Subject: Robot saw cell for countertop shops

Hello,

We sell and service machines for small stone workshops. Our customers cut kitchen tops on a bridge saw, then carry them to a waterjet for sinks and inside corners. We want one robot cell, an arm over a water tank, that does both without anyone changing tools. We expect to sell 60 a year.

It must take granite slabs up to 3,500 x 2,000 x 30 mm, about 570 kg. The saw has to reach every edge, and the jet everything from 100 mm inside the edge. Mitres of 45 degrees in 30 mm stone are daily work. Cuts should be true within 0.5 mm over 3 m. The arm must carry 210 kg at full reach, on an ISO 9409-1-160 face with M12 threads, because we plan other heads later.

The saw needs 19 kW at 2,000 rpm and takes stock 356 mm blades with a 50 mm bore. Our pump delivers 4,100 bar through 6.35 mm tube. The shop supplies 400 V, 24 V, 6 bar air, blade water and garnet. We provide pump, electrical cabinet and fence. Everything stands in spray and stone slurry, so we ask for IP65.

Tank and arm base must stand on 4.2 x 4 m of floor. Customers unload with a 2,500 kg fork truck, so no single lift may exceed that. One person should change a blade in ten minutes, and the shop must replace whatever the jet wears out without welding.

The cell may cost us 180,000 euros ex works, without pump, cabinet and fence. The builder is a machine shop with its own sand foundry. It cannot grind gear teeth, and aluminium has to go out for heat treatment.

Regards,
Purchasing

## Design

**Where blade and nozzle must get to**

The far corners of the slab set the arm. I stand the arm behind the long side, its axis 1,720 mm from the tank's middle. The blade runs 715 ahead of the wrist, so at the far edge the wrist is 1,720 + 1,000 − 715 = 2,005 out. With 100 of overrun at the slab's end it is √(1,850² + 2,005²) = 2,730 from the axis. A cross cut at that end, with the head turned sideways, needs √(1,035² + 2,820²) = 3,004. Links of 1,350 and 1,400 on a 350 shoulder offset give 3,100.

At the short end of the tank the wrist would need √(3,430² + 1,100²) = 3,602 for the last cross cut, and the floor length would grow to about 4.74 m. That place loses on both counts. On the floor, the 675 high shoulder would lie below the bed at 710. A 900 pedestal puts it at 1,575, near the wrist's working height.

**One head for two tools**

A tool changer would have to couple 19 kW and 4,100 bar at every change. I put both tools on one head, with the spindle at 45° to the last axis, A6. Half a turn of A6 then swings the jet from level to straight down and lays the blade flat. With the spindle square to A6, the half turn would only reverse it. An air slide with a brake pushes the nozzle 200 forward, about 60 past the guard's fittings. End switches let the jet run only with the slide out and the saw start only with it back.

**What the axes hold**

The saw's 90 N m at a 178 radius is 510 N at the rim. Main motors give 27 N m and wrist motors 8; I take 85 % and 80 % efficiency.

- A1: 510 N × 3.8 m = 1.9 kN m, against 27 × 0.85 × 257 = 5.9 rated. The rest serves acceleration.
- A2: about 12 to 13 kN m at full reach by estimate, against 6.1 rated. It needs help.
- A3: 210 kg at 1.9 m and an 80 kg wrist at 1.4 m make 5.0 kN m, against 5.8. The forearm's own weight comes on top.
- A4 and A5: the payload, with the fork and tool flange, gives 1.1 kN m and the cut 0.49 at right angles to it, together 1.2, against 1.43 and 1.54.
- A6: 210 kg at 180 off the axis is 0.37 kN m, against 0.99.

All six reducers are bought cycloidal units whose main bearings also carry the joint. At A5, twelve M12 screws hold 12 × 55 kN × 0.15 × 50 mm = 4.95 kN m by friction, against a 4.6 peak. That is a thin margin, 7 % on an assumed friction, and not yet shown: the grip must be measured, or A5's peak torque limited. A steel ring spreads the screws' load on the aluminium fork.

**Taking weight off the shoulder**

A motor and reducer twice the size would hold A2, but would burden A1 and the budget. An oil cylinder with two gas accumulators pulls on the link instead, 190 from A2. The bore is 63 and the rod 36, so 185 bar on the annulus gives 39 kN and about 7 kN m. That leaves A2 with about 5 to 6, by estimate.

A fast move on a warm day may reach 235 bar. At the barrel's seal groove the wall is 4.9, and the hoop stress 23.5 × 31.5 / 4.9 = 151 MPa in C45. A disc bursts at 330 bar.

**Wrist motors away from the spray**

Three motors at the wrist would weigh 27 kg and add 0.37 kN m to A3, with their plugs in the slurry. They sit behind the elbow and drive three concentric shafts through spur gears. The inner shaft turns at up to 206°/s × 89 = 3,060 rpm. Bronze bushes in the tubes shorten its free span. The first whirling speed is estimated at 3,900 rpm and has to be tested.

The shop cannot grind teeth, so these gears are hobbed and case-hardened, with only the bores ground. They run ahead of the reducers, which divide their play by 89 or 129. The mitre gears are bought.

**Iron below the elbow, aluminium beyond it**

At 60 a year, patterns for sand castings pay and dies do not. Base, carousel and link arm are ductile iron, for stiffness. The neck is iron too. Forearm and fork are A356: iron is 2.6 times as dense, and A3 has less than 0.8 kN m in hand. Both go out for T6 treatment before machining. The pads and flanges are faced and bored afterwards, and the walls carry draft.

The pedestal is welded from a 20 sole, an 8 rolled shell and a 35 deck. Its seat is faced to 32 after welding, since welding would pull it out of flat.

**A bed that is meant to be cut**

Blade and jet go right through the stone. Under it lie 12 mm plywood boards, then 66 galvanised slats in slotted combs. A 5.7 kN slab puts about 86 N on each slat. The overflow keeps some 500 of water above the floor plates. What is left of the jet meets three loose 6 mm plates, with strips over their joints. All of this lifts out; only the tank is welded.

The arm can also reach down into this bed. With the blade just over the stone, 4.6° more at A2 would lower the guard's front hose elbow by about 205, onto the slats. A2 needs that range for the far corners, so the controller keeps all of the head but the blade and the splash flaps above the stone's top.

**4,100 bar past the joints**

Hose all the way would wear at every joint. Steel tube runs to the forearm, with a coil about each of A1, A2 and A3. At A1 eight turns of 400 diameter take 185° with 193,000 × 3.2 × 3.23 / 10,050 = 200 MPa of bending. The 4,100 bar inside comes on top, so the tube's fatigue life under both has to be worked out. A hose between two swivels passes the wrist, with a lanyard at each end. A last coil follows the slide.

Power, data, air, blade water and garnet rise through a 100 bore in A1. An arm 340 ahead of A3 carries their conduit across the link's plane.

**Putting it together and keeping it running**

The pedestal is welded first. Base, A1 and carousel go on as one unit, then link, forearm and wrist, the shafts from the rear, the balancer and the head. The tank, welded apart, comes last. At the customer's it is set down empty, and its loose steel is laid in with the arm swung aside; the model, where the arm stands over the tank, lays it in first. Where two dowels, or a dowel and a spigot, locate a joint, one fit centres and the other is a slot, so drilling scatter cannot jam it. Only the standard tool face keeps its round dowel hole. For a blade change the guard's front comes off with four screws and one water hose.

**Check against the brief**

- Slab of 3,500 x 2,000 x 30: met. The boards are 3,490 long, so it overhangs 5 at each end.
- Saw to every edge: met for reach with the slab in the middle. The near edge needs the head turned about; clearance there is to be tested. The blade cuts deepest under its spindle, so in front of the pedestal a full-depth cross cut is through once the spindle stands over the near edge. The pedestal, 830 square, is then 1,720 − 415 − 1,000 = 305 away, and the guard with its hose elbow reaches 276; the 29 between them are to be tested too. With the slab at the boards' front edge, where the jet needs it, they grow by 70. At the far corners the blade can then still run 70 past the edge, with the wrist at √(1,035² + 2,860²) = 3,041 of about 3,050.
- Jet to 100 inside the edge: met for reach at the far corners (2,970 of 3,090, with the link at its lowest 5°; 3,031 with the slab at the boards' front edge). It would miss the slab's outermost far corners by almost 20, or there by almost 80. In front of the pedestal it is missed with the slab in the middle, because the saw's guard would meet the pedestal. A full-width slab must lie at the boards' front edge, with the saw swung aside; the elbow then folds to about 153° of its 155°, and clearance is to be tested.
- 45° mitre in 30 mm: met for depth with the saw's motor on the upper side, where the guard's lowest steel stays about 25 above the stone. Beyond about 54° a 400 blade is needed. Reach is missed at the slab's far corners: the leaning blade cuts only 86 ahead of the wrist, which needs √(1,750² + 2,634²) = 3,162 of about 3,095, and 3,189 for a mitre across the slab's end. The links must grow, unless the buyer can keep mitres clear of these corners; that has still to be asked.
- 0.5 mm over 3 m: to be tested. Position is measured only at the motors, so play and bending go unseen. At 3.8 m, 0.5 is 0.45 arcminutes of A1; both have to be summed at the blade before release.
- 210 kg at full reach: to be tested at A2, where the upper estimate comes close to the rated torque. Not shown at A3, where 5.0 of 5.8 leaves out the forearm's own weight; both sums need weighed parts. Met on rated torque at the other axes, by estimated masses and with the load's centre up to 0.5 m from the wrist's. The head takes about 145 kg of it.
- Tool face (160 circle, M12), saw power (19 kW at 2,000 rpm), pump tube (6.35, 4,100 bar) and shop supplies (400 V, 24 V, 6 bar air, water, garnet): met.
- Stock blades: missed for plain ones. The 356 diameter and 50 bore fit, but the blade also needs a 10.5 hole for the drive pin, 42 off the centre. The pin must come out of the inner flange, so that the flanges' grip alone drives the blade. The model still has the pin, and this holds up its release. The arbor nut's 150 N m presses the flanges together with about 150 / (0.2 × 0.03) = 25 kN. At a friction of 0.1 the keyed inner flange alone then holds 25 kN × 0.1 × 67 mm = 168 N m, less than the saw's 180 N m peak; 200 N m on the nut would give 33 kN and 221 N m. The nut's torque has to be settled, and whether that grip holds the peak when wet has to be tested.
- No tool change by hand: met.
- IP65: to be tested.
- Floor: met, 3.62 x 3.39 m of 4.2 x 4.
- Lifts: met on weight, by estimate. The tank with its loose steel is about 2,000 kg and the arm 1,150; both have fork pockets. The tank's middle lies 1.14 m along the forks, where a 2,500 kg truck, rated at 500 and with its axle some 450 behind the forks' face, carries only 2,500 × 950 / 1,590 = 1,490 kg. The loose steel, about 850 kg, therefore travels as a lift of its own, which leaves 2,000 − 850 = 1,150 kg for the tank. The forks must reach well past the tank's middle.
- Blade in ten minutes: to be tested. Worn parts without welding: met, as slats, combs and plates lie loose.
- Cost: not costed; a sum against the 180,000 euros is due before release. Two motor sizes, one wrist reducer flange, unground teeth and sand castings serve it.

Trade-offs I accept: the hoses limit A4 and A6 together to one turn either way, and A5 stops at 85° toward the wrist shield's corners. Still open: the fork may freeze with a void of about 3 cm³ beside a bearing sleeve's seat, which first castings must show. Its mould needs a chill or a feeder there.

design.py (build123d, millimetres) builds the pieces and their assembly, and ends with product, the parts list, where each made piece names the folder of its shop programs. Its other words: bodies: what moves as one, the first standing still; joins: how the copies of a body hold; joints: a tree, each at 0 in the pose drawn; loops: pins that close a linkage; couples: gears, screws, belts and cables; cables: drawn only; order: each copy with the way it comes from, and how far; show: about six seconds of the product at work; stands: false if it is held, hung or bolted down; mounted: what a wall, door or bench holds; carries: the load of its use; yearly: how many are made in a year; spec: the ratings, loads, sizes and flows of such a product; drives: what moves each axis; tools: tool points with their payload. Part 1 of 6:

FILE: design.py
"""Stone sawing cell: a six-axis arm on a pedestal carries a saw and a waterjet over a slatted tank."""

import math
from bisect import bisect
from collections import defaultdict, namedtuple
from functools import cache
from itertools import accumulate

from build123d import *


# ---------------------------------------------------------------- axes and pose
ROBOT_Y, PEDESTAL_H = 1720, 900
A2_X, A2_Z, LINK, FOREARM, A4_DROP, WRIST = 350, 675, 1350, 1400, 41, 240
SLEW, LIFT, ELBOW = -131, 32.5, 72.5  # arm's heading from +x; link above level; forearm below the link
A2_RANGE, A3_RANGE = (-140, -5), (-120, 155)  # the controller's angles
HEAD_TILT = 45  # between A6 and the spindle

# ---------------------------------------------------------------- tank, bed and slab
TANK_L, TANK_W, TANK_H, TANK_T, TANK_LIP = 3600, 2250, 690, 6, 12
SKID_H, SKID_W, SKID_T = 100, 40, 6
CROSS_SKIDS, COMB_LEGS, LEG_W = (-1150, -620, 0, 620, 1150), (-1150, 0, 1150), 120
WEAR_T, WEAR_PLATES, WEAR_GAP, LAP_W = 6, 3, 8, 80  # loose plates, with a strip over each joint, take the spent jet and are changed like the slats and combs
GUIDE, GUIDE_WEB, GUIDE_Z = (45, 60), 12, 560  # combs and cross webs drop into forks on the walls
WEB_TOP, HALVING_Z, WEB_RAIL, PLATE_SLOT = 610, 360, 80, 7  # a cross web is halved into each row of the combs' legs and holds them upright
TANK_PORTS, SOCKET, G2 = [(-1500, 645), (-1300, 150)], (66.3, 56), 59.6  # overflow and drain, G2 after EN 10241
TANK_EARTH, EARTH_BOSS = (-400, 200), (40, 8)
FORK_X, FORK_W, FORK_H, FORK_T = 450, 250, 80, 5
SLATS, SLAT_PITCH, SLAT_H, SLAT_T, SLAT_L, SLAT_TOP = 66, 53, 80, 3, 2200, 698
COMBS, COMB_H, COMB_TOP, COMB_SLOT, SLAT_NOTCH = (-850, 0, 850), 160, 670, 3.7, 12
BOARD_T, BOARD_L, BOARD_ROWS = 12, 3490, (-1070, -320, 1050)
SLAB, SLAB_AT = (3200, 1450, 20), (40, -265)

# ---------------------------------------------------------------- pedestal and base
FOOT, FOOT_R, FOOT_T = 830, 100, 22  # the arm's foot: 830 square, eight M24 bolts, two pins
FOOT_BOLTS = [(sx * x, sy * 372) for sx in (1, -1) for sy in (1, -1) for x in (235, 335)]
FOOT_PINS = [(100, -372), (-100, -372)]
SOLE, SOLE_T, ANCHOR, ANCHOR_PITCH = 1060, 20, 470, 280  # twelve M24 floor anchors
SHELL_T, DECK_PLATE, DECK_T, DECK_HOLE = 8, 35, 32, 300
DECK_LANDS = (55, 120)  # at the sides, and at front and back: the foot's seat is faced flat within 0.2 once the pedestal is welded
COUPLINGS, JET_WATER_AT = [(x, 420) for x in (60, 120, 180)], (200, 60)  # x and height in the rear wall: blade water, air, garnet; jet water
COVER_W, COVER_D, COVER_Z, COVER_T, COVER_RIM, COVER_CREASE = 560, 165, (480, 872), 4, 25, 750
BASE_TOP, BASE_H, BASE_DECK = 198, 205, 172
TUNNEL_X, TUNNEL_W, TUNNEL_Z = 252, 176, (102, 182)
TOWER_W, TOWER_Y, TOWER_H, PANEL_Y, PANEL_Z, PANEL_T = 300, (342, 451), 345, 442, 185, 5
PANEL_OPENING, PANEL_SEAM, PANEL_PITCH = (200, 220, 15), 4, (114, 122)  # an O-ring runs round the opening, inside eight screws
TUBE_D, TUBE_BORE, TUBE_TOP, TUBE_RING, TUBE_SEAL, A1_PILOT = 110, 100, 400, 197, (110, 130, 12), 3

# ---------------------------------------------------------------- bought drives
# Cycloidal reducers. Lengths run from the case's mounting face: sink behind it; flange_t, front and face before it.
Reducer = namedtuple("Reducer", "flange flange_t body sink front face output bore case_pcd case_n case_m out_pcd out_n out_m pin zero kg")  # kg: the output with its discs and cranks
R1 = Reducer(520, 22, 440, 85, 40, 45, 400, 130, 480, 20, 16, 250, 16, 16, 12, 90, 62)
R2 = Reducer(390, 30, 340, 45, 100, 107, 300, 0, 366, 24, 12, 250, 16, 16, 12, -90, 52)
R3 = Reducer(325, 22, 280, 25, 90, 97, 250, 0, 302, 16, 12, 200, 12, 16, 12, -90, 29)
RW = Reducer(184, 14, 150, 22, 29, 35, 130, 0, 168, 16, 8, 100, 12, 12, 6, 0, 4)  # at 55 kN a screw the output grips with 4.9 kN m
R6 = RW._replace(front=21, face=26, case_n=12, out_pcd=80, out_m=10, kg=3.5)
PIN_HALF = {12: 12, 6: 8}  # a dowel clocks each case and each output: its diameter, and how far it goes into either side
SLOT_FLOAT = 1  # a dowel beside a spigot or a second dowel stands in a slot that leaves it this much each way
GAUGE_D, GAUGE_Z = 8, 7  # mastering: a cartridge in each case feels a notch in the output, which is zero degrees on from it
RATIO = {"A1": 257, "A2": 267, "A3": 252, "A4": 129, "A5": 129, "A6": 89}
# Servomotors: square flange, spigot, keyed shaft with a DIN 332 centre thread (size, depth), bearing (bore, outside, width), torques in N m.
Motor = namedtuple("Motor", "side length flange_t pcd m spigot shaft shaft_l key centre bearing kg rated peak")
MAIN = Motor(180, 280, 16, 200, 12, 130, 32, 58, 10, (12, 28), (35, 72, 17), 27, 27, 75)
SMALL = Motor(116, 200, 12, 130, 8, 95, 22, 40, 6, (8, 19), (25, 52, 15), 9, 8, 24)

# ---------------------------------------------------------------- carousel: x forward, y to the left, z from the foot
SKIRT_D, SKIRT_Z, NOTCH_W, NOTCH_H, NOTCH_D = 560, BASE_H + R1.face, 36, 50, 19
DECK_Z, MOTOR1_AT, MOTOR1_Z = (365, 380), (-160, 58), 425
SEAT_RECESS = (164, 56, 391)  # under the A1 motor's seat it follows the square, so that the corners are no heavier than the sides: width, radius and top
FEED_RIB = (232, 26, -48, 8)  # inside the skirt it feeds the A1 motor's seat from the gate: how far from A1, its knee under the deck, and its sides
A2_PAD, MOTOR2_Y, CAROUSEL_WALL = -115, -35, 11
TAIL_PIN, PIN_FACE = (-440, 590), -280
OVAL = [(385, 680, 158), (262, 622, 108)]
WINDOW = [(-62, 603, 10), (-143, 484, 10), (-335, 560, 8), (-232, 596, 10)][::-1]
# x, bottom, top, left side, right side
CAROUSEL_ROWS = [(-430, 508, 658, 146, -94), (-385, 494, 662, 160, -95), (-260, 398, 672, 212, -100), (-120, 340, 690, 248, -100), (20, 330, 728, 260, -100),
                 (150, 338, 815, 262, -100), (240, 390, 866, 262, -100), (315, 450, 890, 262, -100), (A2_X, 457, 893, 262, -100)]
TAIL_WALL, TAIL_HOLE, PIN_FLOOR = (-398, -381), 56, 25  # a wall across the tail carries the balancer's stub to the far side
DRAINS, DRAIN_D, DRAIN_Y = [(x, 386) for x in (-60, 60)], 16, -246  # let spray out of the floor, below the tube's boss
TYPE_PLATE, TYPE_Y, TYPE_SCREWS = (66, 146, 597, 656), 259, [(40, 576), (73, 576)]
CAROUSEL_CLAMP, CAROUSEL_CLAMP_Y = (-405, 608), 160
BOX_AT, BOX, BOX_WALL, BOX_PAD, LID_T = (-440, 0), (170, 200, 148), 7, 690, 5  # the resolver converter's box
PAD_T, PAD_WALL = 28, 12  # the box's pad is cored out from inside the tail
BOX_LEADS, GLAND_PITCH, GLAND_Z, BOX_VENT = (7, 7, 7, 12), 36, 75, (0, -80)  # data, A1, A2 and the arm's four resolvers: one round lead to a gland
PCB, PCB_HOLES, PCB_Z = (110, 140, 1.6), (96, 126), 22
PCB_PLUGS = [(-33, 63), (32, 63), (-48, 47), (48, 47), (48, -48), (32, -63), (-34, -63)]  # six resolvers and the cabinet

# ---------------------------------------------------------------- link arm: x from A2 to A3, y as on the carousel
LINK_FACE = A2_PAD - R2.face
LINK_IN, LINK_MID, LINK_HUB, LINK_WALL = -200, -240, -252, 10
ROD_PIN, EAR, EAR_T, LINK_HOLE = (15, 190), (185, 245), 29, (904, 0)  # the ear passes the balancer's block by 14
LINK_CLAMPS, LINK_PAD, ZERO_LUG = (470, 1020), -385, (232, 18)  # the lug by which A2 is brought near its zero: radius and angle
# x, half height, outer side
LINK_ROWS = [(-226, 226, -350), (90, 212, -372), (220, 182, -380), (400, 158, -378), (600, 140, -374), (820, 127, -368), (1040, 128, -362), (1220, 150, -354), (1515, 165, -335)]

# ---------------------------------------------------------------- forearm: x from A3 to the wrist
A3_PAD, MOTOR3_Y, ARM_REAR, ARM_FRONT, ARM_WALL = LINK_FACE + R3.face, 105, -190, 1000, 12
BULKHEAD, PLATE_T, ARM_TOP = (-128, -108), 22, 170
A3_FLOOR, SEAL_FLOOR, SEAL_BOSS = -86, -103, -98
A3_SEAL, A3_SEAL_Y, A3_BOSS, A3_PINION = (35, 52, 7), -96, (80, -83), 34  # a wall shuts the reducer's grease in; the pinion passes through the lip that runs behind it
ARM_POSTS, FEEDER_AT, FEEDER_TILT, FEEDER_PAD, ARM_CLAMP = (-130, 280), (432, -14), 23, 130, (950, 92)
# x, half width, bottom, top, fullness
ARM_ROWS = [(-194, 128, -200, 130, 4.5), (-100, 130, -199, 146, 4.2), (0, 130, -193, 152, 3.8), (160, 128, -179, 138, 3.1),
            (400, 122, -163, 110, 2.4), (600, 118, -160, 95, 2.1), (800, 117, -158, 80, 2), (1004, 116, -157, 75, 2)]
PLATE_SCREWS, PLATE_PINS = [(s * y, z) for s in (1, -1) for y, z in ((72, 100), (104, 25), (108, -38), (40, -183))], [(88, 62), (-88, 62)]

# ---------------------------------------------------------------- wrist drive
MODULE, GEAR_W, BACKLASH = 2, 16, 0.12  # the flanks are hobbed and hardened, where a gear shop would grind them
# pinion teeth, wheel teeth, rear face of the pair, the motor's bearing from the shafts (degrees from +y to +z)
STAGES = {"A4": (37, 64, -147, -52.4), "A5": (31, 58, -165, -132), "A6": (30, 52, -183, 90)}
SHAFTS = {"A4": (45, 35), "A5": (28, 21), "A6": (15, 0)}  # outside and bore
BIG_MITRE, SMALL_MITRE = (3, 24, 12), (2, 20, 8)  # module, teeth, face width
TRAIN_TEETH, TRAIN_W, TRAIN_Y = 32, 14, -112
# The train's gears are warmed and drawn onto their seats by the centre screw. The grip alone carries 70 N m at the least, against 42 at peak; two threads draw each off.
TRAIN_X, TRAIN_FIT, TRAIN_FLOAT, PULLER_PCD = 2 * MODULE * TRAIN_TEETH, 0.03, 0.1, 40
THRUST = {"A4": (45, 55, 3), "A5": (28, 48, 1.5), "A6": (16, 30, 1.5)}  # the washer before each wheel: bore, outside, thickness
# Two greased bushes in each tube cut the span of the shaft inside to a third: the three then whirl as one at 3900 rpm, and turn at 3060 at most.
LINERS, LINER_PLAY, BUSH_L, BUSH_RINGS = {"A4": (34, 29), "A5": (20, 16)}, 0.3, 20, (5, 15)  # liners space the bushes (outside and bore); two O-rings seat each in the drawn tube
TUBE_STEP, RACEWAY, SHAFT_LEAD, SHAFT_SEAL = 0.6, -0.005, (1, 30), (45, 68, 8)  # RACEWAY: h5, for the needles; SHAFT_LEAD: length and angle
CUP_IN, CUP_RELIEF = GEAR_W + 8, 0.2  # each rear needle cup sits beyond the length that the wheel's grip closes, behind a wider mouth
SPACER_T, MITRE_PIN, CROWN_PIN = 7, 30, 44  # the pins from the cones' apex

# ---------------------------------------------------------------- wrist: origin at its centre, y along A5
HOUSING_D, HOUSING_L, HOUSING_PCD, HOUSING_PILOT, HOUSING_FLAT = 236, 130, 210, 160, 113
HOUSING_SCREWS, HOUSING_PINS = (35, 65, 95, 155, 215, 245, 275, 335), (125, 305)  # degrees; a straight driver passes the bare neck
HOUSING_FOOT = 48  # under the washers of its screws
NECK_ROOT = ARM_FRONT + HOUSING_L + RW.face - FOREARM
DRUM_R, DRUM_Y, NECK_BORE, NECK_SEAT, SIDE_SEAL = 95, (-76, 70), 80, (-84, -66), (45, 75, 8)
THROAT, THROAT_X, MITRE_TIPS = 73, (-70, -42), 72  # the bearing's shoulder is bored through, and the A5 mitre gear's tips are turned down to pass it
CHEEK_IN, CHEEK_OUT, CHEEK_FLOOR = (-82, DRUM_Y[1] + RW.face), 130, 101
SLEEVE_Y = (37, CHEEK_FLOOR + 4)  # from the A4 or A6 axis toward the gear train
CHEEK, CHEEK_ROOM = [(0, 0, 86), (TRAIN_X, 0, 54)], [(0, 0, 63), (TRAIN_X, 0, 37)]
IDLER_PILOT, IDLER_PCD, COVER_SEAM = (20, 8), 31, 2.6
CHEEK_SCREWS = [(x, s * z) for s in (1, -1) for x, z in ((-64, 38), (10, 74), (95, 54), (166, 25))]
A6_PAD, CAP_H = 188, 22
PRESSURE_RING, RING_SEAT = (74, 122, 5), CHEEK_OUT - 10  # spreads the A5 screws' load on the fork
FLANGE_D, FLANGE_PCD, FLANGE_PILOT, FLANGE_PIN = 200, 160, 100, 12  # ISO 9409-1-160-11-M12
FLANGE_HUB, FLANGE_T, FLANGE_WEB = 146, 22, 8
SHIELD_X, SHIELD_Y, SHIELD_Z, SHIELD_T = (1065, 1275), 160, (-227, 140), 3
SHIELD_HOLES, SHIELD_SLOT = [(1103, 32), (1142, 32), (1150, -3), (1095, -190), (1154, -190)], [(1175, -88), (1188, -138)]  # for the hose's straps

# ---------------------------------------------------------------- oil plugs: way, level, place, wall
# A1 is filled from above to cover its input gear, and A2 to three quarters through the upper plug of its case. The gear case behind the forearm holds oil
# up to its side plug with the forearm level. A3 is greased through the two plugs in its case.
# The mitres and the spur train in neck and fork run in fluid grease, which goes in at one plug and out at another.
PLUG_M, PLUG_L = 14, 10
OIL_PLUGS = {"Base frame": [("-Z", BASE_DECK, (0, -96), BASE_H - BASE_DECK)],
             "Carousel": [("+Z", TUBE_TOP - 5, (-20, 125), 30), ("-Y", 4 - SKIRT_D / 2, (0, 305), 27)],
             "Forearm": [("+Y", 130, (-145, -85), 21), ("-Z", -200, (-145, 0), 23)],
             "Neck": [(way, s * DRUM_R, (0, 0), 38) for way, s in (("+Z", 1), ("-Z", -1))],
             "Fork": [(way, s * 98, (149, 0), 31) for way, s in (("+Z", 1), ("-Z", -1))],
             "Wrist cover": [("+Z", CAP_H, (TRAIN_X / 2, 0), 9)]}

# ---------------------------------------------------------------- balancer: x from its rear pivot
# Oil on the rod's side, at 120 bar with the link upright and 185 bar at full reach, pulls with 25 to 39 kN and takes up to 7 kN m off A2.
# A fast reach on a warm day raises it to 235 bar, 71 % of what bursts the disc.
BARREL_D, BARREL_BORE, BARREL_X, ROD_D, PISTON_L = 76, 63, (122, 432), 36, 30
BLOCK, TIE_AT, ACCU_AT, ACCU_D, ACCU_L, EYE_L, EYE_T = (50, 96, 270), 33, 106, 125, 185, 85, 36
EYE_SLOT, EYE_SCREW, EYE_SINK = (EYE_T + 0.5, 3), (24, 45), 40  # a slot in the cap holds the rear eye square, and a screw from the dry side draws it down on bare faces with 150 kN
CAP_X, CAP_D, BARREL_SEAT = EYE_L - EYE_SLOT[1], 118, 12
ROD_FLATS, FLATS_BACK = (30, 20), 4  # a spanner holds the rod while its eye is tightened to 400 N m: width across and length; how far behind the shoulder
TIE_L, TIE_NUT = 430, (18, 12, 13.3)  # four rods of class 10.9 are drawn up to 45 kN each; the oil asks 29 kN of each when the disc bursts
ROD_REACH, EYE_BEARING, PIN_D, PIN_DEEP, PIN_COLLAR = 450, (40, 62, 28), 45, 45, 8  # piston's rear face to the eye
EYE_BALL, EYE_RING, EYE_CLIP, PIN_PRESS = 53, 22, (62, 65, 2), 0.07  # the bearing's ball and outer ring; its circlip after DIN 472: bore, groove, thickness
PIN_FLANGE, PIN_FOOT = (70, 3), PIN_FACE + PIN_DEEP + 2  # a screw through the pin draws its flange onto the casting
PISTON_D, PISTON_SEAL, GUIDE_BAND, BAND_Z = 62.6, (52, 4.2), (59.9, 4), 4.5  # grooves after ISO 7425-1 and ISO 10766: root and width
VENT_AT, GAUGE_X = (0, 26), -70
BALANCER_Y = PIN_FACE - PIN_COLLAR - EYE_BEARING[2] / 2

# ---------------------------------------------------------------- end stops of A2 and A3
# A pin in the carousel and one in the forearm each carry a buffer, which runs between two dogs on the link's inner side. Under a hard blow the pin's head meets the dog.
# Each has a radius and an angle round its axis, the level of its boss, and how far in and out its dogs reach.
Stop = namedtuple("Stop", "r angle face dog")
STOP2, STOP3 = Stop(240, 180, A2_PAD, (190, 252)), Stop(220, 17.5, -166, (150, 240))
STOP_BOSS, STOP_DEEP, STOP_FLOOR, STOP_HEAD, BUFFER = 90, 70, 12, (55, 4), (70, 25)  # head and buffer: diameter and length
STOP_WEB, STOP_WEB_Y = (130, 140), -70  # inside the forearm a web ties the boss to the reducer's seat: how far from A3 it starts, and its width there
DOG_T, DOG_GAP, DOG_PAST = 60, 4, 0.5  # a dog passes DOG_GAP over the boss, and its foot lies DOG_PAST degrees beyond the range

# ---------------------------------------------------------------- head: origin at the wrist centre, axes as the tank's
SPACER_L, SPACER_D, BRACKET_T, CHEEK_T, CHEEK_X = 115, 200, 15, 12, 92
BLADE_Y, SPINDLE_Z, BLADE_D, BLADE_T, KERF, ARBOR_D, CLAMP_D = -715, -457, 356, 2.4, 3.5, 50, 150
ARBOR_KEY, ARBOR_M, DRIVE_PIN = 14, 30, (-42, 0)  # key and pin drive the blade
SAW_SIDE, SAW_Y, SAW_COWL = 180, (-650, -160), -85
CRADLE_Y, CRADLE_W = (-650, -105), 276
CRADLE_Z = SPINDLE_Z + SAW_SIDE / 2
SAW_SCREWS = [(s * 120, y) for s in (1, -1) for y in (-590, -400, -220)]
GUARD_R, GUARD_DROP, GUARD_Y, GUARD_T, GUARD_BACK_T, GUARD_SLOT = 255, 40, (-767, -662), 3, 8, 62
JET_Z, JET_TIP, JET_STROKE, SLIDE_Y, SLIDE_SIDE, CARRIAGE = -125, -658, 200, (-645, -325), 50, (80, 15)
JET_INLET, COIL_Z, COIL_D, COIL_TURNS, COIL_PITCH, COIL_LEG = 158, -150, 130, 12, 8, 55  # the pressure tube's coil has a clamp on each of its legs
SAW_LEAD, LEAD_CLIPS, LEAD_UNDER, CRADLE_CLIP = 18, (170, 0), 26, (-40, -150)  # the saw's lead is clipped under the slope's edge and crosses behind it, away from the jet
SAW_PINS, SLIDE_FOOT = [(120, -495), (-120, -310)], (92, 24, 8)
GUARD_LUGS, GUARD_LUG_R, GUARD_LUG_T = (12, 55, 125, 168), 238, 12  # front and band come off as a lid, to change the blade

# ---------------------------------------------------------------- hose housing on the forearm
DRESS_X, DRESS_Y, DRESS_H, DRESS_T, TRAY_T, HOSE_D = (-190, 385), (-60, 240), 128, 4, 5, 42

# ---------------------------------------------------------------- the jet's 4100 bar line, on the far side of the arm
# Steel tube as far as the forearm, with a coil about each main axis that bends it with 200 MPa at the ends of the range; then a hose between two swivels.
LINE_D, WHIP_D, LINE_COILS = 6.35, 13, {"A1": (400, 8), "A2": (200, 6), "A3": (180, 13)}  # diameter and turns
LINE_WALL, LINE_OUT, CAROUSEL_POST, LINE_SLEEVE = -98, (110, 480), (150, 472), 12  # a sleeve keeps the leads off the tube where they twist round it
LONG_POST, SHORT_POST, LINK_POSTS = 250, 30, [(55, -60), (LINK - 55, 0)]
SWIVEL, SWIVEL_AXIS, SWIVEL_SCREWS, TRAY_SWIVEL, HEAD_SWIVEL = (32, 50), 22, (-23, 23), (455, -62), (-325, -290)
# The hose slides in two rings. Its loop springs open by itself, and gives the wrist 780 before it is drawn in to the hose's least radius of 175.
WHIP_LOOP, LOOP_AT, LOOP_RING_AT, WHIP_GUIDE, WHIP_GUIDE_X = 600, (770, -450), 165, 20, 1090  # LOOP_RING_AT: degrees round the loop
TRAY_EYE, HEAD_EYE = (455, -112), (-262, -328)  # a lanyard at each end catches the hose if a fitting lets go

# ---------------------------------------------------------------- the arm that leads conduit and pressure tube past the link
# Seen from the forearm, the link covers all but 40 degrees round A3. Both lines cross its plane in that gap.
CONDUIT_D, CROSSING_X, CROSSING_Z, CROSSING_PAD, CROSSING_W, CROSSING_T = 62, 340, 60, -125, 64, 8
CROSSING_SCREWS, CROSSING_CLAMP, CROSSING_POST = [(CROSSING_X + s * 17, 10) for s in (1, -1)], -335, -375

# ---------------------------------------------------------------- threads, fits and stock
PITCH = {3: 0.5, 4: 0.7, 5: 0.8, 6: 1, 8: 1.25, 10: 1.5, 12: 1.75, 14: 1.5, 16: 2, 20: 1.5, 24: 3}  # M14 and M20 are the fine threads of ports and glands
CLEAR = {3: 3.4, 4: 4.5, 5: 5.5, 6: 6.6, 8: 9, 10: 11, 12: 13.5, 16: 17.5, 20: 22, 24: 26}
WASHER = {10: (10.5, 20, 2), 12: (13, 24, 2.5)}  # ISO 7089, hardened: under a fully tightened screw they press aluminium with 180 MPa
SEAL_WASHER = {14: (14.7, 21, 1.5), 20: (20.7, 28, 1.5)}  # bonded seals for the balancer's ports
HEAD = {3: 5.5, 4: 7, 5: 8.5, 6: 10, 8: 13, 10: 16, 12: 18, 16: 24, 20: 30, 24: 36}
SLIP, PRESS, SEATED, LEAD_IN, STOCK, DRAFT = 0.06, 0.04, 0.011, 0.8, 4, 2  # SEATED: the grip of a bearing's seat, k6 or M7
CORD, CORD_W, CORD_H = 2, 2.5, 1.6  # an O-ring's cord and its groove: a fifth squeezed


# ================================================================ lofted bodies
def section(x, y0, y1, z0, z1, n, mid, slope, side):
    """The outline across X at x: y0 to y1 wide at height mid, z0 to z1 high. n: 2 an ellipse, 3 full, 6 nearly square; (above, below) if they differ. Both halves lean in from mid by slope, the draft."""
    y, half, edges = (y0 + y1) / 2, (y1 - y0) / 2, []
    for high, power in zip((z1 - mid, z0 - mid), n if isinstance(n, tuple) else (n, n)):
        if abs(high) < 1e-6:
            edges.append(Edge.make_line((x, y1, mid), (x, y0, mid)))
            continue
        lean = min(slope * abs(high), 0.6 * half)
        turns = [k * math.pi / 400 for k in range(401)]
        rise = [abs(math.sin(t)) ** (2 / power) if 0 < k < 400 else 0 for k, t in enumerate(turns)]
        fine = [Vector(x, y + (half - lean * r) * math.copysign(abs(math.cos(t)) ** (2 / power), math.cos(t)), mid + high * r) for t, r in zip(turns, rise)]
        run = [0, *accumulate((b - a).length for a, b in zip(fine, fine[1:]))]
        spots = [(bisect(run, s := run[-1] * k / 12) - 1, s) for k in range(1, 12)]
        points = [fine[0], *(fine[i] + (fine[i + 1] - fine[i]) * ((s - run[i]) / (run[i + 1] - run[i])) for i, s in spots), fine[-1]]
        ways = [Vector(0, -lean, way * high).normalized() * (run[-1] / 12) for way in (1, -1)]
        edges.append(Edge.make_spline(points, ways, parameters=list(range(13)), scale=False))
    return Wire([edges[side < 0], Edge.make_line((x, y0, mid), (x, y1, mid))] if side else edges)


def rounded(s, depth, how):
    """Rows that close the end s over depth: a "dome", a barrel about "y" or "z" (which narrows at its tip, for draft), or "flat" with an edge of that radius."""
    x, y0, y1, z0, z1, n, mid = s
    y, out = (y0 + y1) / 2, []
    for f in (0.12, 0.2, 0.3, 0.4, 0.5, 0.6, 0.7, 0.8, 0.87, 0.93, 0.97, 0.99, 1):
        fy, fz = {"dome": (f, f), "y": (1, f), "z": (f, 1 - (1 - f) ** 4 * 1.3), "flat": (1, 1)}[how]
        edge = abs(depth) * (1 - f) * (how == "flat")
        out.append((x + depth * (1 - math.sqrt(1 - f * f)), y + (y0 - y) * fy + edge, y + (y1 - y) * fy - edge, mid + (z0 - mid) * fz + edge, mid + (z1 - mid) * fz - edge, n, mid))
    return out


def even(rows):
    """Rows at even steps, on curves that pass through the given ones and never overshoot them: a loft through uneven sections bulges."""
    flat = [(*r[:5], *(r[5] if isinstance(r[5], tuple) else (r[5], r[5])), r[6]) for r in rows]
    steps = [math.hypot(b[0] - a[0], max(abs(v - u) for u, v in zip(a[1:5], b[1:5]))) for a, b in zip(flat, flat[1:])]
    rates = [[(v - u) / h for u, v in zip(a, b)] for a, b, h in zip(flat, flat[1:], steps)]
    slopes = [rates[0], *([2 * p * q / (p + q) if p * q > 0 else 0 for p, q in zip(a, b)] for a, b in zip(rates, rates[1:])), rates[-1]]
    out, count = [], min(max(round(sum(steps) / 15), 20), 40)
    for i in range(count):
        s, k = i * sum(steps) / (count - 1), 0
        while k < len(steps) - 1 and s > steps[k]:
            s, k = s - steps[k], k + 1
        t, h = s / steps[k], steps[k]
        r = [(1 + 2 * t) * (1 - t) ** 2 * a + t * (1 - t) ** 2 * h * p + t * t * (3 - 2 * t) * b + t * t * (t - 1) * h * q for a, b, p, q in zip(flat[k], flat[k + 1], slopes[k], slopes[k + 1])]
        out.append((*r[:5], (r[5], r[6]), r[7]))
    return out


def laid(rows, wall, start, end, past):
    rows = [(*r[:5], r[5] if len(r) > 5 else 2.5, r[6] if len(r) > 6 else (r[3] + r[4]) / 2) for r in rows]
    if wall:
        slope = lambda k, i: (rows[min(k + 1, len(rows) - 1)][i] - rows[max(k - 1, 0)][i]) / (rows[min(k + 1, len(rows) - 1)][0] - rows[max(k - 1, 0)][0])
        rows = [(r[0], *(r[i] + wall * math.hypot(1, slope(k, i)) * (1 if i % 2 else -1) for i in range(1, 5)), *r[5:]) for k, r in enumerate(rows)]
    for way, how in ((1, start), (-1, end)):
        first, rest = (rows[0], rows[1:]) if way > 0 else (rows[-1], rows[-2::-1])
        first = (first[0] + way * (wall if how else -past * bool(wall)), *first[1:])
        rows = ((rounded(first, way * max(how[0] - wall, 1), how[1]) if how else [first]) + rest)[::way]
    return even(rows)


def body(rows, wall=0.0, start=None, end=None, side=0, past=1.0, draft=1.5, at=Plane.XY):
    """A smooth solid along X through rows (x, y0, y1, z0, z1, n, mid); n and mid may be left off; mid = z0 (a flat bottom) is for solid bodies with square or dome ends only.
    start, end: (depth, "dome", "y", "z" or "flat") closes that end inside the first or last x, round or with an edge radius, and the next row lies further in than depth; None cuts it square and leaves it open.
    With wall: the room inside, which runs past an open end. side: 1 or -1 gives only what lies above or below mid; a room then reaches 1 past it, so that a half shell is the one less the other. at: where X, Y and Z lie."""
    rows = [(*r[:6], r[6] - side * bool(wall)) for r in laid(rows, wall, start, end, past)]
    near = [(rows[max(k - 1, 0)], rows[min(k + 1, len(rows) - 1)]) for k in range(len(rows))]
    steep = [min(math.hypot(1, max(abs(b[1] - a[1]), abs(b[2] - a[2])) / (b[0] - a[0])), 4) for a, b in near]
    return Solid.make_loft([at * section(*r, math.tan(math.radians(draft)) * s, side) for r, s in zip(rows, steep)])


def limb(rows, wall=0.0, **ends):
    """A body along x that parts on a plane of constant y. Rows: x, bottom, top, left, right, fullness (right, left), parting."""
    return body([(x, z0, z1, -left, -right, n, -mid) for x, z0, z1, left, right, n, mid in rows], wall, draft=DRAFT, at=Plane.XZ, **ends)


# ================================================================ sketches and plain solids
WAYS = {"+X": (1, 0, 0), "-X": (-1, 0, 0), "+Y": (0, 1, 0), "-Y": (0, -1, 0), "+Z": (0, 0, 1), "-Z": (0, 0, -1)}
ORIGIN = (0, 0)


def sign(way):
    return 1 if way[0] == "+" else -1


def point(axis, level, u=0, v=0):
    """Across X the sizes are (y, z), across Y (x, z), across Z (x, y)."""
    return Vector({"X": (level, u, v), "Y": (u, level, v), "Z": (u, v, level)}[axis[-1]])


def across(axis, level):
    return {"X": Plane.YZ.offset(level), "Y": Plane.XZ.offset(-level), "Z": Plane.XY.offset(level)}[axis[-1]]


def standing(way, level, at=ORIGIN, turn=0):
    """A place on a face: z along the way, x at an angle from the first of the two sizes across."""
    return Plane(point(way, level, *at), point(way, 0, *polar(1, turn)), WAYS[way]).location


def polar(r, angle, centre=ORIGIN):
    return centre[0] + r * math.cos(math.radians(angle)), centre[1] + r * math.sin(math.radians(angle))


def ring(pcd, count, centre=ORIGIN, start=None):
    return [polar(pcd / 2, (180 / count if start is None else start) + 360 * k / count, centre) for k in range(count)]


def corners(w, h, centre=ORIGIN):
    return [(centre[0] + a * w / 2, centre[1] + b * h / 2) for a, b in ((-1, -1), (1, -1), (1, 1), (-1, 1))]


def oblong(u0, u1, v0, v1, r=0):
    return [(u, v, r) for u, v in ((u0 + r, v0 + r), (u1 - r, v0 + r), (u1 - r, v1 - r), (u0 + r, v1 - r))]


def centred(w, h, r=0, at=ORIGIN):
    return oblong(at[0] - w / 2, at[0] + w / 2, at[1] - h / 2, at[1] + h / 2, r)


def disc(d, at=ORIGIN):
    return [(*at, d / 2)]


def rim(circles, grow=0):
    """A closed line that runs anticlockwise round circles (u, v, r) like a belt. r is negative in a hollow and 0 at a sharp corner."""
    circles = [(Vector(c[0], c[1]), (c[2] if len(c) > 2 else 0) + grow) for c in circles]
    if len(circles) == 1:
        return Wire.make_circle(circles[0][1], Plane(circles[0][0]))
    spans = []
    for (a, ra), (b, rb) in zip(circles, circles[1:] + circles[:1]):
        out = math.atan2((b - a).Y, (b - a).X) - math.acos((ra - rb) / (b - a).length)
        normal = Vector(math.cos(out), math.sin(out))
        spans.append((a + normal * ra, b + normal * rb, Vector(-normal.Y, normal.X)))
    edges = []
    for (start, end, heading), following in zip(spans, spans[1:] + spans[:1]):
        edges.append(Edge.make_line(start, end))
        if (following[0] - end).length > 1e-6:
            edges.append(Edge.make_tangent_arc(end, heading, following[0]))
    return Wire(edges)


def shape(circles, *holes):
    """A flat face inside one rim, less the holes."""
    return Face(rim(circles), [rim(h) for h in holes])


def prism(circles, axis, a, b):
    face = circles if isinstance(circles, Face) else shape(circles)
    return Solid.extrude(across(axis, a) * face, point(axis, b - a))


def blended(axis, *levels):
    """A ruled loft through (level, circles) or (level, circles, grow)."""
    return Solid.make_loft([across(axis, level) * rim(*rest) for level, *rest in levels], ruled=True)


def drafted(circles, axis, parting, *ends, draft=DRAFT):
    """A prism that narrows from the parting toward one end or two."""
    levels = [(z, circles, -abs(z - parting) * math.tan(math.radians(draft))) for z in sorted((parting, *ends))]
    if len(circles) > 1:
        return blended(axis, *levels)
    return standing("+" + axis, 0, circles[0][:2]) * spun([(0, levels[0][0]), *((2 * (circles[0][2] + g), z) for z, _, g in levels), (0, levels[-1][0])])


def half_section(profile):
    return Plane.XZ * Face(Wire.make_polygon([(d / 2, z) for d, z in profile]))


def spun(profile):
    """A solid about z from (diameter, z) points."""
    return Solid.revolve(half_section(profile), 360, Axis.Z)


def sleeve(d, bore, z0, z1):
    return spun([(bore, z0), (d, z0), (d, z1), (bore, z1)])


def hexagon(af):
    return [polar(af / math.sqrt(3), 60 * k) for k in range(6)]


def joined(first, *others):
    return first.fuse(*others).clean()


def less(first, *others):
    return first.cut(*others).clean()


# ================================================================ machined features: each cuts the part in hand, and is noted for the shop
FEATURES = []


def note(kind, **sizes):
    FEATURES.append(dict(kind=kind, **sizes))


def remove(*tools):
    add(list(tools), mode=Mode.SUBTRACT)


def faced(way, level, circles, stock=STOCK, inner=0, shoulder=False):
    """An open flat face; inner is the diameter of a hole that is already there; shoulder: metal stands along a long side."""
    note("face", way=way, level=level, circles=circles, stock=stock, inner=inner, shoulder=shoulder)
    remove(prism(circles, way, level, level + sign(way) * (stock + 1)))


def pocket(way, floor, circles, height, inner=0):
    note("pocket", way=way, level=floor, circles=circles, height=height, inner=inner)
    remove(prism(circles, way, floor, floor + sign(way) * height))


def bored(way, level, at, d, depth, inner=0):
    """A seat with a lead-in: H7, or M7 where it grips a bearing."""
    note("bore", way=way, level=level, at=at, d=d, depth=depth, inner=inner)
    remove(standing(way, level, at) * spun([(0, 0), (d + 2 * LEAD_IN, 0), (d, -LEAD_IN), (d, -depth), (0, -depth)]))


def opened(way, level, at, d, depth, inner):
    """A cored hole of inner, bored out for clearance."""
    note("open_out", way=way, level=level, at=at, d=d, depth=depth, inner=inner)
    remove(prism(disc(d, at), way, level, level - sign(way) * depth))


def drill_point(d, depth):
    return [(d, -depth), (0, -depth - d / 2 / math.tan(math.radians(59)))]


def drilled(way, level, points, d, depth, sink=None, blind=False, above=0):
    """Plain holes; sink is a counterbore (diameter, depth); above is metal that may stand over the level."""
    note("drill", way=way, level=level, points=points, d=d, depth=depth, sink=sink, blind=blind, above=above)
    mouth = [(sink[0], above), (sink[0], -sink[1]), (d, -sink[1])] if sink else [(d, above)]
    tool = spun([(0, above), *mouth, *(drill_point(d, depth) if blind else [(d, -depth), (0, -depth)])])
    remove(*(standing(way, level, p) * tool for p in points))


def reamed(way, level, points, d, depth, blind=True):
    note("ream", way=way, level=level, points=points, d=d, depth=depth, blind=blind)
    tool = spun([(0, 0), (d, 0), *(drill_point(d, depth + 0.5) if blind else [(d, -depth), (0, -depth)])])
    remove(*(standing(way, level, p) * tool for p in points))


def slotted(way, level, at, centre, d, depth):
    """For a dowel that only clocks: the slot points at the spigot or pin that centres."""
    angle = math.degrees(math.atan2(at[1] - centre[1], at[0] - centre[0]))
    note("slot", way=way, level=level, circles=(circles := [(*polar(s * SLOT_FLOAT, angle, at), (d + SLIP) / 2) for s in (1, -1)]), depth=depth)
    remove(prism(circles, way, level, level - sign(way) * depth))


def tapped(way, level, points, m, depth, blind=True):
    note("tap", way=way, level=level, points=points, m=m, depth=depth, blind=blind)
    core = m - PITCH[m]
    tool = spun([(0, 0), (m, 0), (m, -depth), *([(core, -depth), *drill_point(core, depth + 2 * PITCH[m])] if blind else [(0, -depth)])])
    remove(*(standing(way, level, p) * tool for p in points))


def oil_ports(piece):
    for way, level, at, wall in OIL_PLUGS[piece]:
        tapped(way, level, [at], PLUG_M, wall + 0.5, blind=False)


def seam(way, level, circles, grow=0):
    """The groove for an O-ring in a face."""
    note("seam", way=way, level=level, circles=circles, grow=grow)
    remove(prism(Face(rim(circles, grow + CORD_W / 2), [rim(circles, grow - CORD_W / 2)]), way, level, level - sign(way) * CORD_H))


def clip_groove(clip, z):
    """For a circlip in a bore about z, which lies on that level."""
    bore, d, t = clip
    note("undercut", way="+Z", level=z, bore=bore, d=d, width=(width := round(t + 0.15, 2)))
    remove(prism(disc(d), "Z", z, z + width))


def groove(d, root, z0, z1):
    note("groove", d=d, root=root, z0=z0, z1=z1)
    remove(sleeve(d + 2, root, z0, z1))


def ring_groove(d, z):
    """For an O-ring on a spigot that goes into a bore of d."""
    groove(d, d - 2 * CORD_H, z - 0.7 * CORD, z + 0.7 * CORD)


def turned(outside, inside=()):
    """The section to revolve: (diameter, z) along the outside and along the bore, both with z rising."""
    note("turn", outside=list(outside), inside=list(inside))
    return half_section([*outside, *(inside[::-1] or [(0, outside[-1][1]), (0, outside[0][1])])])


def stepped(z, *steps, inside=False, edge=0.5):
    """A row of (diameter, end z) steps from z on, with the standing edges broken."""
    way, points = -1 if inside else 1, []
    for k, (d, end) in enumerate(steps):
        first = k == 0 or way * (d - steps[k - 1][0]) > 2 * edge
        last = k == len(steps) - 1 or way * (d - steps[k + 1][0]) > 2 * edge
        points += [(d - 2 * way * edge, z), (d, z + edge)] if first and d else [(d, z)]
        points += [(d, end - edge), (d - 2 * way * edge, end)] if last and d else [(d, end)]
        z = end
    return points


def plate(face, t):
    """A flat blank, t thick from z = 0."""
    note("sheet", face=face, t=t, bends=[])
    return face


def allowance(angle, r, t):
    return math.radians(abs(angle)) * (r + t * (0.38 if r <= t else 0.43 if r <= 3 * t else 0.5))


def folded(face, t, bends):
    """A blank bent along lines of constant x: (x where the bend starts, angle, inside radius), x rising. What lies before the first stays flat."""
    note("sheet", face=face, t=t, bends=bends)
    box, place, solids = face.bounding_box(), Location(), []
    strip = lambda a, b: (face & shape(oblong(a, b, box.min.Y - 1, box.max.Y + 1))).faces()
    x = box.min.X - 1
    for start, angle, r in [*bends, (box.max.X + 1, 0, 0)]:
        if min(start, box.max.X) - max(x, box.min.X) > 1e-6:
            solids += [place * Solid.extrude(f, (0, 0, t)) for f in strip(x, start)]
        if angle:
            x, hinge = start + allowance(angle, r, t), Vector(start, 0, t + r if angle > 0 else -r)
            for zone in (f.bounding_box() for f in strip(start, x)):
                solids.append(place * Solid.revolve(across("X", start) * shape(oblong(zone.min.Y, zone.max.Y, 0, t)), abs(angle), Axis(hinge, (0, -angle, 0))))
            place = place * Pos(hinge) * Rot(0, -angle, 0) * Pos(-hinge) * Pos(start - x, 0, 0)
    return joined(*solids) if len(solids) > 1 else solids[0]


# ================================================================ castings: each has an outside and cores, and is then machined
def case_ring(r, centre=ORIGIN):
    return ring(r.case_pcd, r.case_n, centre, 0)


def output_ring(r, centre=ORIGIN):
    return ring(r.out_pcd, r.out_n, centre)


def case_pin(r, centre=ORIGIN, hand=1):
    return polar(r.case_pcd / 2, hand * 180 / r.case_n, centre)


def output_pin(r, centre=ORIGIN):
    return polar(r.output / 2 - r.pin - 1, 0, centre)


def pin_slot(r, way, level, at, centre=ORIGIN):
    slotted(way, level, at, centre, r.pin, PIN_HALF[r.pin] + 1)


def housing_ring(angles, centre=ORIGIN):
    return [polar(HOUSING_PCD / 2, a, centre) for a in angles]


STOP2_AT, STOP3_AT = polar(STOP2.r, STOP2.angle, (A2_X, A2_Z)), polar(STOP3.r, STOP3.angle)


def stop_boss(stop, at):
    return drafted(disc(STOP_BOSS + 2 * (STOCK - stop.face) * math.tan(math.radians(DRAFT)), at), "Y", 0, stop.face - STOCK)


def stop_core(stop, at):
    return drafted(disc(PIN_D - 7, at), "Y", stop.face + STOP_DEEP - 1, stop.face - 50, draft=1)


def stop_seat(stop, at):
    faced("-Y", stop.face, disc(STOP_BOSS + 2, at))
    bored("-Y", stop.face, at, PIN_D, STOP_DEEP, inner=PIN_D - 10)


def dogs(stop, centre, least, most):
    """The link's two dogs for a pin that runs from the least angle to the most."""
    near, far = BUFFER[0] / 2, BUFFER[0] / 2 + DOG_T
    return [drafted([(*polar(v, angle + 90, polar(u, angle, centre)), r) for u, v, r in oblong(*stop.dog, *sides, 8)], "Y", LINK_MID, stop.face - DOG_GAP)
            for angle, sides in ((least - DOG_PAST, (-far, -near)), (most + DOG_PAST, (near, far)))]


PANEL_SCREWS = [(a * PANEL_PITCH[0], PANEL_Z + b * PANEL_PITCH[1]) for a in (-1, 0, 1) for b in (-1, 0, 1) if a or b]


@cache
def base_outside():
    foot = drafted(centred(FOOT, FOOT, FOOT_R), "Z", -STOCK, FOOT_T)
    top = centred(704, 524, 62)
    hump = blended("Z", (FOOT_T - 2, centred(800, 660, 70)), (BASE_TOP - 12, top, 2), (BASE_TOP - 4, top, -3), (BASE_TOP, top, -12))
    notch = blended("Z", (100, oblong(-92, 92, -420, -218, 14)), (BASE_TOP + 1, oblong(-104, 104, -420, -210, 14)))
    column = drafted(disc(R1.output + 28), "Z", 90, BASE_H + A1_PILOT + 3)
    duct = drafted(oblong(-TOWER_W / 2 - 18, TOWER_W / 2 + 18, 180, TOWER_Y[1] - 4, 25), "Z", -STOCK, BASE_TOP - 8)
    tower = drafted(oblong(-TOWER_W / 2 - 8, TOWER_W / 2 + 8, TOWER_Y[0] - 8, TOWER_Y[1], 28), "Z", -STOCK, TOWER_H, draft=1.1)
    return joined(less(hump, notch), foot, column, duct, tower)


@cache
def base_cores():
    low = blended("Z", (-60, centred(768, 628, 54)), (-STOCK, centred(774, 634, 58)), (TUNNEL_Z[0] - 12, centred(732, 570, 52)))
    high = prism(oblong(-152, 152, -185, 240, 20), "Z", 60, BASE_DECK - 3)
    wings = [prism(oblong(x - 19, x + 19, -250, -150, 14), "Z", 60, BASE_DECK - 3) for x in (133, -133)]
    duct = prism(oblong(-136, 136, 200, PANEL_Y - 16, 14), "Z", 14, BASE_DECK + 2)
    tower = prism(oblong(-132, 132, TOWER_Y[0] + 16, PANEL_Y - 17, 12), "Z", 100, TOWER_H - 14)
    hole = drafted(disc(TUBE_D - 8), "Z", 150, BASE_H + 40)
    tunnels = [prism(oblong(x - TUNNEL_W / 2, x + TUNNEL_W / 2, *TUNNEL_Z, 24), "Y", -400, 400) for x in (TUNNEL_X, -TUNNEL_X)]
    return [joined(low, high, *wings, duct, tower, hole), *tunnels]

def make_base_frame():
    with BuildPart() as part:
        add(base_outside())
        remove(*base_cores())
        faced("-Z", 0, oblong(-FOOT / 2, FOOT / 2, -FOOT / 2, TOWER_Y[1]))
        pocket("-Z", BASE_DECK, disc(R1.out_pcd + 32), 4, inner=TUBE_D - 14)
        tapped("-Z", BASE_DECK, ring(136, 4), 6, 14)
        reamed("-Z", 0, FOOT_PINS[:1], 20, FOOT_T, blind=False)
        slotted("-Z", 0, FOOT_PINS[1], FOOT_PINS[0], 20, FOOT_T + 0.5)
        bored("-Z", BASE_DECK, ORIGIN, TUBE_D, LEAD_IN, inner=TUBE_D - 14)  # the tube's lead-in; its seat is cut in line with the pilot
        pocket("+Z", BASE_H + A1_PILOT, disc(R1.output + 30), 4, inner=TUBE_D - 14)
        bored("+Z", BASE_H + A1_PILOT, ORIGIN, R1.output, A1_PILOT, inner=TUBE_D - 14)
        bored("+Z", BASE_H, ORIGIN, TUBE_D, BASE_H + 1 - BASE_DECK, inner=TUBE_D - 14)
        pin_slot(R1, "+Z", BASE_H, output_pin(R1))
        oil_ports("Base frame")
        drilled("+Z", BASE_H, output_ring(R1), CLEAR[R1.out_m], BASE_H - BASE_DECK)
        for at in FOOT_BOLTS:
            pocket("+Z", FOOT_T - 2, disc(48, at), 2)
        drilled("+Z", FOOT_T - 2, FOOT_BOLTS, CLEAR[24], FOOT_T - 2)
        pocket("+Y", PANEL_Y, centred(260, 276, 14, (0, PANEL_Z)), TOWER_Y[1] - PANEL_Y)
        pocket("+Y", PANEL_Y - 18, centred(*PANEL_OPENING, (0, PANEL_Z)), 18)
        tapped("+Y", PANEL_Y, PANEL_SCREWS, 6, 18, blind=False)
    return part.part


def carousel_section(x, z0, z1, left, right, wall):
    """Tallest on the parting, drafted to both sides."""
    lean, r_left, r_right = math.tan(math.radians(DRAFT)), 30 + (z1 - z0) / 8, 38
    edge = lambda z, up: [(right + r_right, z + up * (r_right - right * lean), r_right - wall), (0, z + up * wall, 0), (left - r_left, z + up * (r_left + left * lean), r_left - wall)]
    return across("X", x) * rim(edge(z0, 1) + edge(z1, -1)[::-1])


def carousel_body(wall=0):
    """A loft whose first and last sections sweep round into the tail and the A2 barrel."""
    sections, ends = [carousel_section(*row[:5], wall) for row in even([(*row, 0, 0) for row in CAROUSEL_ROWS])], []
    for k, way in ((0, -1), (-1, 1)):
        x, z0, z1, *_ = CAROUSEL_ROWS[k]
        (upper,) = (Face(sections[k]) & across("X", x) * shape(oblong(-300, 300, (z0 + z1) / 2, z1 + 1))).faces()
        ends.append(Solid.revolve(upper, 180, Axis((x, 0, (z0 + z1) / 2), (0, way, 0))))
    return Solid.make_loft(sections).fuse(*ends)


def dome(wall=0):
    """The skirt over the A1 reducer and the dome that blends it into the body."""
    r, z = SKIRT_D / 2 - wall, DECK_Z[0] - 20
    crown = Edge.make_three_point_arc((r, 0, z), (r - 75, 0, z + 92 - wall), (60, 0, z + 130 - wall))
    rest = Wire.make_polygon([(60, 0, z + 130 - wall), (0, 0, z + 130 - wall), (0, 0, SKIRT_Z - STOCK), (r, 0, SKIRT_Z - STOCK), (r, 0, z)], close=False)
    return Solid.revolve(Face(Wire([crown, *rest.edges()])), 360, Axis.Z).rotate(Axis.Z, 180)


PAD_X, PAD_Y = (BOX_AT[0] - 42, BOX_AT[0] + 62), 62  # the converter box's pad


def stop_lug():
    return standing("+X", 0, (0, SKIRT_Z + 22)) * spun([(0, 260), (38, 260), (38, 300), (42, 312), (34, 324), (18, 330), (0, 331)])


@cache
def carousel_outside():
    drum = drafted(disc(R2.flange + 34, (A2_X, A2_Z)), "Y", -20, A2_PAD - STOCK)
    tail = drafted(disc(124, TAIL_PIN), "Y", -10, PIN_FACE - STOCK)
    pad = drafted(oblong(*PAD_X, 610, BOX_PAD + STOCK, 14), "Y", 0, -PAD_Y, PAD_Y)
    perch = drafted(disc(70, CAROUSEL_CLAMP), "Y", 0, CAROUSEL_CLAMP_Y + STOCK)
    return carousel_body().fuse(dome(), drum, tail, pad, stop_lug(), perch, stop_boss(STOP2, STOP2_AT))


@cache
def carousel_openings():
    """Where the main core reaches the outside: the hatch over the A1 motor, the oval round the A2 motor, and the window."""
    hatch = prism(oblong(MOTOR1_AT[0] - 126, 66, MOTOR1_AT[1] - 126, MOTOR1_AT[1] + 112, 44), "Z", 560, 820)
    return [hatch, drafted(OVAL, "Y", 120, 330), drafted(WINDOW, "Y", 110, 290, draft=1.5)]


def pin_core(at):
    return drafted(disc(PIN_D - 7, at), "Y", PIN_FOOT - 1, -330, draft=1)


@cache
def carousel_cores():
    solid = [prism(centred(1400, 800), "Z", 200, DECK_Z[1]), prism(disc(R2.flange + 60, (A2_X, A2_Z)), "Y", -200, -76),
             prism(disc(MAIN.pcd + 26, (A2_X, A2_Z)), "Y", -200, MOTOR2_Y + 3), prism(disc(R2.body + 14, (A2_X, A2_Z)), "Y", -200, -54),
             prism(centred(MAIN.side + 22, MAIN.side + 22, 24, MOTOR1_AT), "Z", 300, MOTOR1_Z + 3), prism([(0, 0, 80), (*OIL_PLUGS["Carousel"][0][2], 20)], "Z", 300, TUBE_TOP - 5),
             prism(disc(42, CAROUSEL_CLAMP), "Y", 122, 300), prism([(*LINE_OUT, 24), (*CAROUSEL_POST, 18)], "Y", -200, -76),
             prism(shape(centred(600, 400, 0, (0, TAIL_PIN[1])), disc(TAIL_HOLE, (40, TAIL_PIN[1] - 8))), "X", *TAIL_WALL), prism(disc(STOP_BOSS, STOP2_AT), "Y", -200, A2_PAD + STOP_DEEP + STOP_FLOOR)]
    stub = standing("-Y", 0, TAIL_PIN) * spun([(0, 30), (84, 30), (80, -PIN_FOOT - PIN_FLOOR - 14), (52, -PIN_FOOT - PIN_FLOOR), (0, -PIN_FOOT - PIN_FLOOR)])
    under_pad = prism(oblong(PAD_X[0] + PAD_WALL, TAIL_WALL[1] - 2, TAIL_PIN[1], BOX_PAD - PAD_T, 8), "Y", PAD_WALL - PAD_Y, PAD_Y - PAD_WALL)
    room = carousel_body(CAROUSEL_WALL).fuse(dome(CAROUSEL_WALL + 1), under_pad).cut(*solid)
    notch = prism([(SKIRT_D / 2 - NOTCH_D + 12, s * (NOTCH_W / 2 - 12), 12) for s in (1, -1)] + [(SKIRT_D / 2 + 6, s * (NOTCH_W / 2 + 2), 0) for s in (-1, 1)], "Z", 200, SKIRT_Z + NOTCH_H)
    notches = [notch.rotate(Axis.Z, (k + 0.5) * 360 / R1.case_n) for k in range(R1.case_n)]
    below = spun([(0, 190), (SKIRT_D + 40, 190), (SKIRT_D + 40, SKIRT_Z - STOCK), (R1.body - 8, SKIRT_Z - STOCK), (R1.body - 8, 284), (500, 297), (500, 345), (470, DECK_Z[0]), (0, DECK_Z[0])])
    (r, knee, *sides), top = FEED_RIB, DECK_Z[0] + 1
    rib = prism([(-SKIRT_D / 2, SKIRT_Z), (-r, SKIRT_Z), (-r, top - knee), (knee - r, top), (-SKIRT_D / 2, top)], "Y", *sides)
    holes = [prism(disc(d, at), "Z", 350, z) for d, at, z in ((TUBE_D + 4, ORIGIN, TUBE_TOP - 5), (MAIN.spigot - 8, MOTOR1_AT, MOTOR1_Z + 3))]
    side, corner, ceiling = SEAT_RECESS
    holes.append(prism(centred(side, side, corner, MOTOR1_AT), "Z", 350, ceiling))
    seat = standing("-Y", 0, (A2_X, A2_Z)) * spun([(0, -MOTOR2_Y - 3), (MAIN.spigot - 8, -MOTOR2_Y - 3), (MAIN.spigot - 8, 68), (R2.body - 12, 68), (R2.body - 8, 72), (R2.body - 8, 120), (R2.body - 12, 170), (0, 170)])
    return [room.fuse(*carousel_openings(), stub), joined(less(below, rib), *holes, *notches), seat, pin_core(TAIL_PIN), stop_core(STOP2, STOP2_AT)]


def make_carousel():
    with BuildPart() as part:
        add(carousel_outside())
        remove(*carousel_cores())
        faced("-Z", SKIRT_Z, disc(SKIRT_D + 2), inner=R1.body - 8)
        bored("-Z", SKIRT_Z, ORIGIN, R1.body, 36, inner=R1.body - 8)
        tapped("-Z", SKIRT_Z, case_ring(R1), R1.case_m, 32)
        pin_slot(R1, "-Z", SKIRT_Z, case_pin(R1, hand=-1))
        pocket("+Z", MOTOR1_Z, centred(MAIN.side + 6, MAIN.side + 6, 16, MOTOR1_AT), 4)
        bored("+Z", MOTOR1_Z, MOTOR1_AT, MAIN.spigot, 8, inner=MAIN.spigot - 8)
        tapped("+Z", MOTOR1_Z, ring(MAIN.pcd, 4, MOTOR1_AT), MAIN.m, 24)
        bored("-Z", DECK_Z[0], ORIGIN, TUBE_SEAL[1], 2 * TUBE_SEAL[2], inner=TUBE_D + 4)
        faced("+Z", BOX_PAD, oblong(BOX_AT[0] - 45, BOX_AT[0] + 65, -65, 65))
        tapped("+Z", BOX_PAD, corners(56, 80, (BOX_AT[0] + 10, 0)), 8, 18)
        faced("-Y", A2_PAD, disc(R2.flange + 36, (A2_X, A2_Z)), inner=R2.body - 8)
        bored("-Y", A2_PAD, (A2_X, A2_Z), R2.body, R2.sink + 2, inner=R2.body - 14)
        tapped("-Y", A2_PAD, case_ring(R2, (A2_X, A2_Z)), R2.case_m, 26)
        pin_slot(R2, "-Y", A2_PAD, case_pin(R2, (A2_X, A2_Z)), (A2_X, A2_Z))
        stop_seat(STOP2, STOP2_AT)
        faced("-Y", PIN_FACE, disc(126, TAIL_PIN))
        bored("-Y", PIN_FACE, TAIL_PIN, PIN_D, PIN_FOOT - PIN_FACE, inner=PIN_D - 9)
        tapped("-Y", PIN_FOOT, [TAIL_PIN], 12, PIN_FLOOR + 0.5, blind=False)
        pocket("-Y", LINE_WALL, [(*LINE_OUT, 18), (*CAROUSEL_POST, 14)], 12)
        for at, m in ((LINE_OUT, 20), (CAROUSEL_POST, 12)):
            tapped("-Y", LINE_WALL, [at], m, 22.5, blind=False)
        faced("+Y", MOTOR2_Y, disc(MAIN.pcd + 27, (A2_X, A2_Z)), 3, inner=MAIN.spigot - 8)
        bored("+Y", MOTOR2_Y, (A2_X, A2_Z), MAIN.spigot, 8, inner=MAIN.spigot - 8)
        tapped("+Y", MOTOR2_Y, ring(MAIN.pcd, 4, (A2_X, A2_Z)), MAIN.m, 22)
        pocket("+Y", CAROUSEL_CLAMP_Y, disc(48, CAROUSEL_CLAMP), 10)
        tapped("+Y", CAROUSEL_CLAMP_Y, [CAROUSEL_CLAMP], 12, 24)
        pocket("+Y", TYPE_Y, oblong(*TYPE_PLATE, 6), 4)
        for at in TYPE_SCREWS:
            pocket("+Y", TYPE_Y, disc(14, at), 4)
        tapped("+Y", TYPE_Y, TYPE_SCREWS, 6, 10, blind=False)
        way, level, at, _ = OIL_PLUGS["Carousel"][1]
        pocket(way, level, disc(24, at), 5)
        oil_ports("Carousel")
        for at in DRAINS:
            pocket("-Y", DRAIN_Y, disc(DRAIN_D + 6, at), 18)
        drilled("-Y", DRAIN_Y, DRAINS, DRAIN_D, 24, blind=True)
    return part.part


ARCH = [(-300, -290, 10), (-30, -290, 10), (0, 0, 158), (112, 162, -28), (260, 290, 10), (-300, 290, 10)]  # open to the screws and the balancer's rod


def link_body(rows, wall=0.0, **ends):
    return limb([(x, -h, h, LINK_IN, y, (2.7, 5), LINK_MID) for x, h, y in rows], wall, **ends)


def link_dogs():
    return dogs(STOP2, ORIGIN, *(STOP2.angle + a for a in A2_RANGE)) + dogs(STOP3, (LINK, 0), *(STOP3.angle - a for a in A3_RANGE[::-1]))


@cache
def link_outside():
    hubs = [standing("+Y", 0, (x, 0)) * spun([(0, LINK_MID), (d, LINK_MID), (d - 6, y - 14), (d - 12, y - 4), (d - 26, y), (0, y)]) for x, d, y in ((0, 464, -165), (LINK, 338, -170))]
    limb_ = link_body(LINK_ROWS, start=(226, "z"), end=(165, "z")).cut(blended("Y", (-400, ARCH, 8), (LINK_HUB - 3, ARCH)))
    shelf = drafted(disc(464), "Y", LINK_MID, LINK_HUB - 5, draft=8)
    boss = drafted(disc(88, ROD_PIN), "Y", LINK_MID, PIN_FACE - STOCK, LINK_IN + 10)
    ear = drafted([(*EAR, 22), (EAR[0] - 35, 140, 48), (EAR[0] + 45, 130, 40)], "Y", LINK_MID, LINK_MID + EAR_T, draft=5)
    toe = drafted([(-62, -226, 26), (30, -190, 30), (-50, -170, 30)], "Y", LINK_MID, LINK_MID - 12, LINK_IN + 22, draft=5)
    pads = [drafted(disc(70, (x, 0)), "Y", -330, LINK_PAD - 3, draft=8) for x in LINK_CLAMPS]
    lug = drafted([(*polar(ZERO_LUG[0], ZERO_LUG[1] + s), 12) for s in (-3, 3)], "Y", LINK_IN - 8, -168, draft=4)
    return limb_.fuse(*hubs, shelf, boss, ear, toe, lug, *pads, *link_dogs())


@cache
def link_openings():
    return [drafted(disc(246, (LINK, 0)), "Y", LINK_HUB - 3, -400), drafted([(270, 0, 45), (330, 0, 45)], "Y", -300, -430), drafted(disc(48, LINK_HOLE), "Y", LINK_MID, -160)]
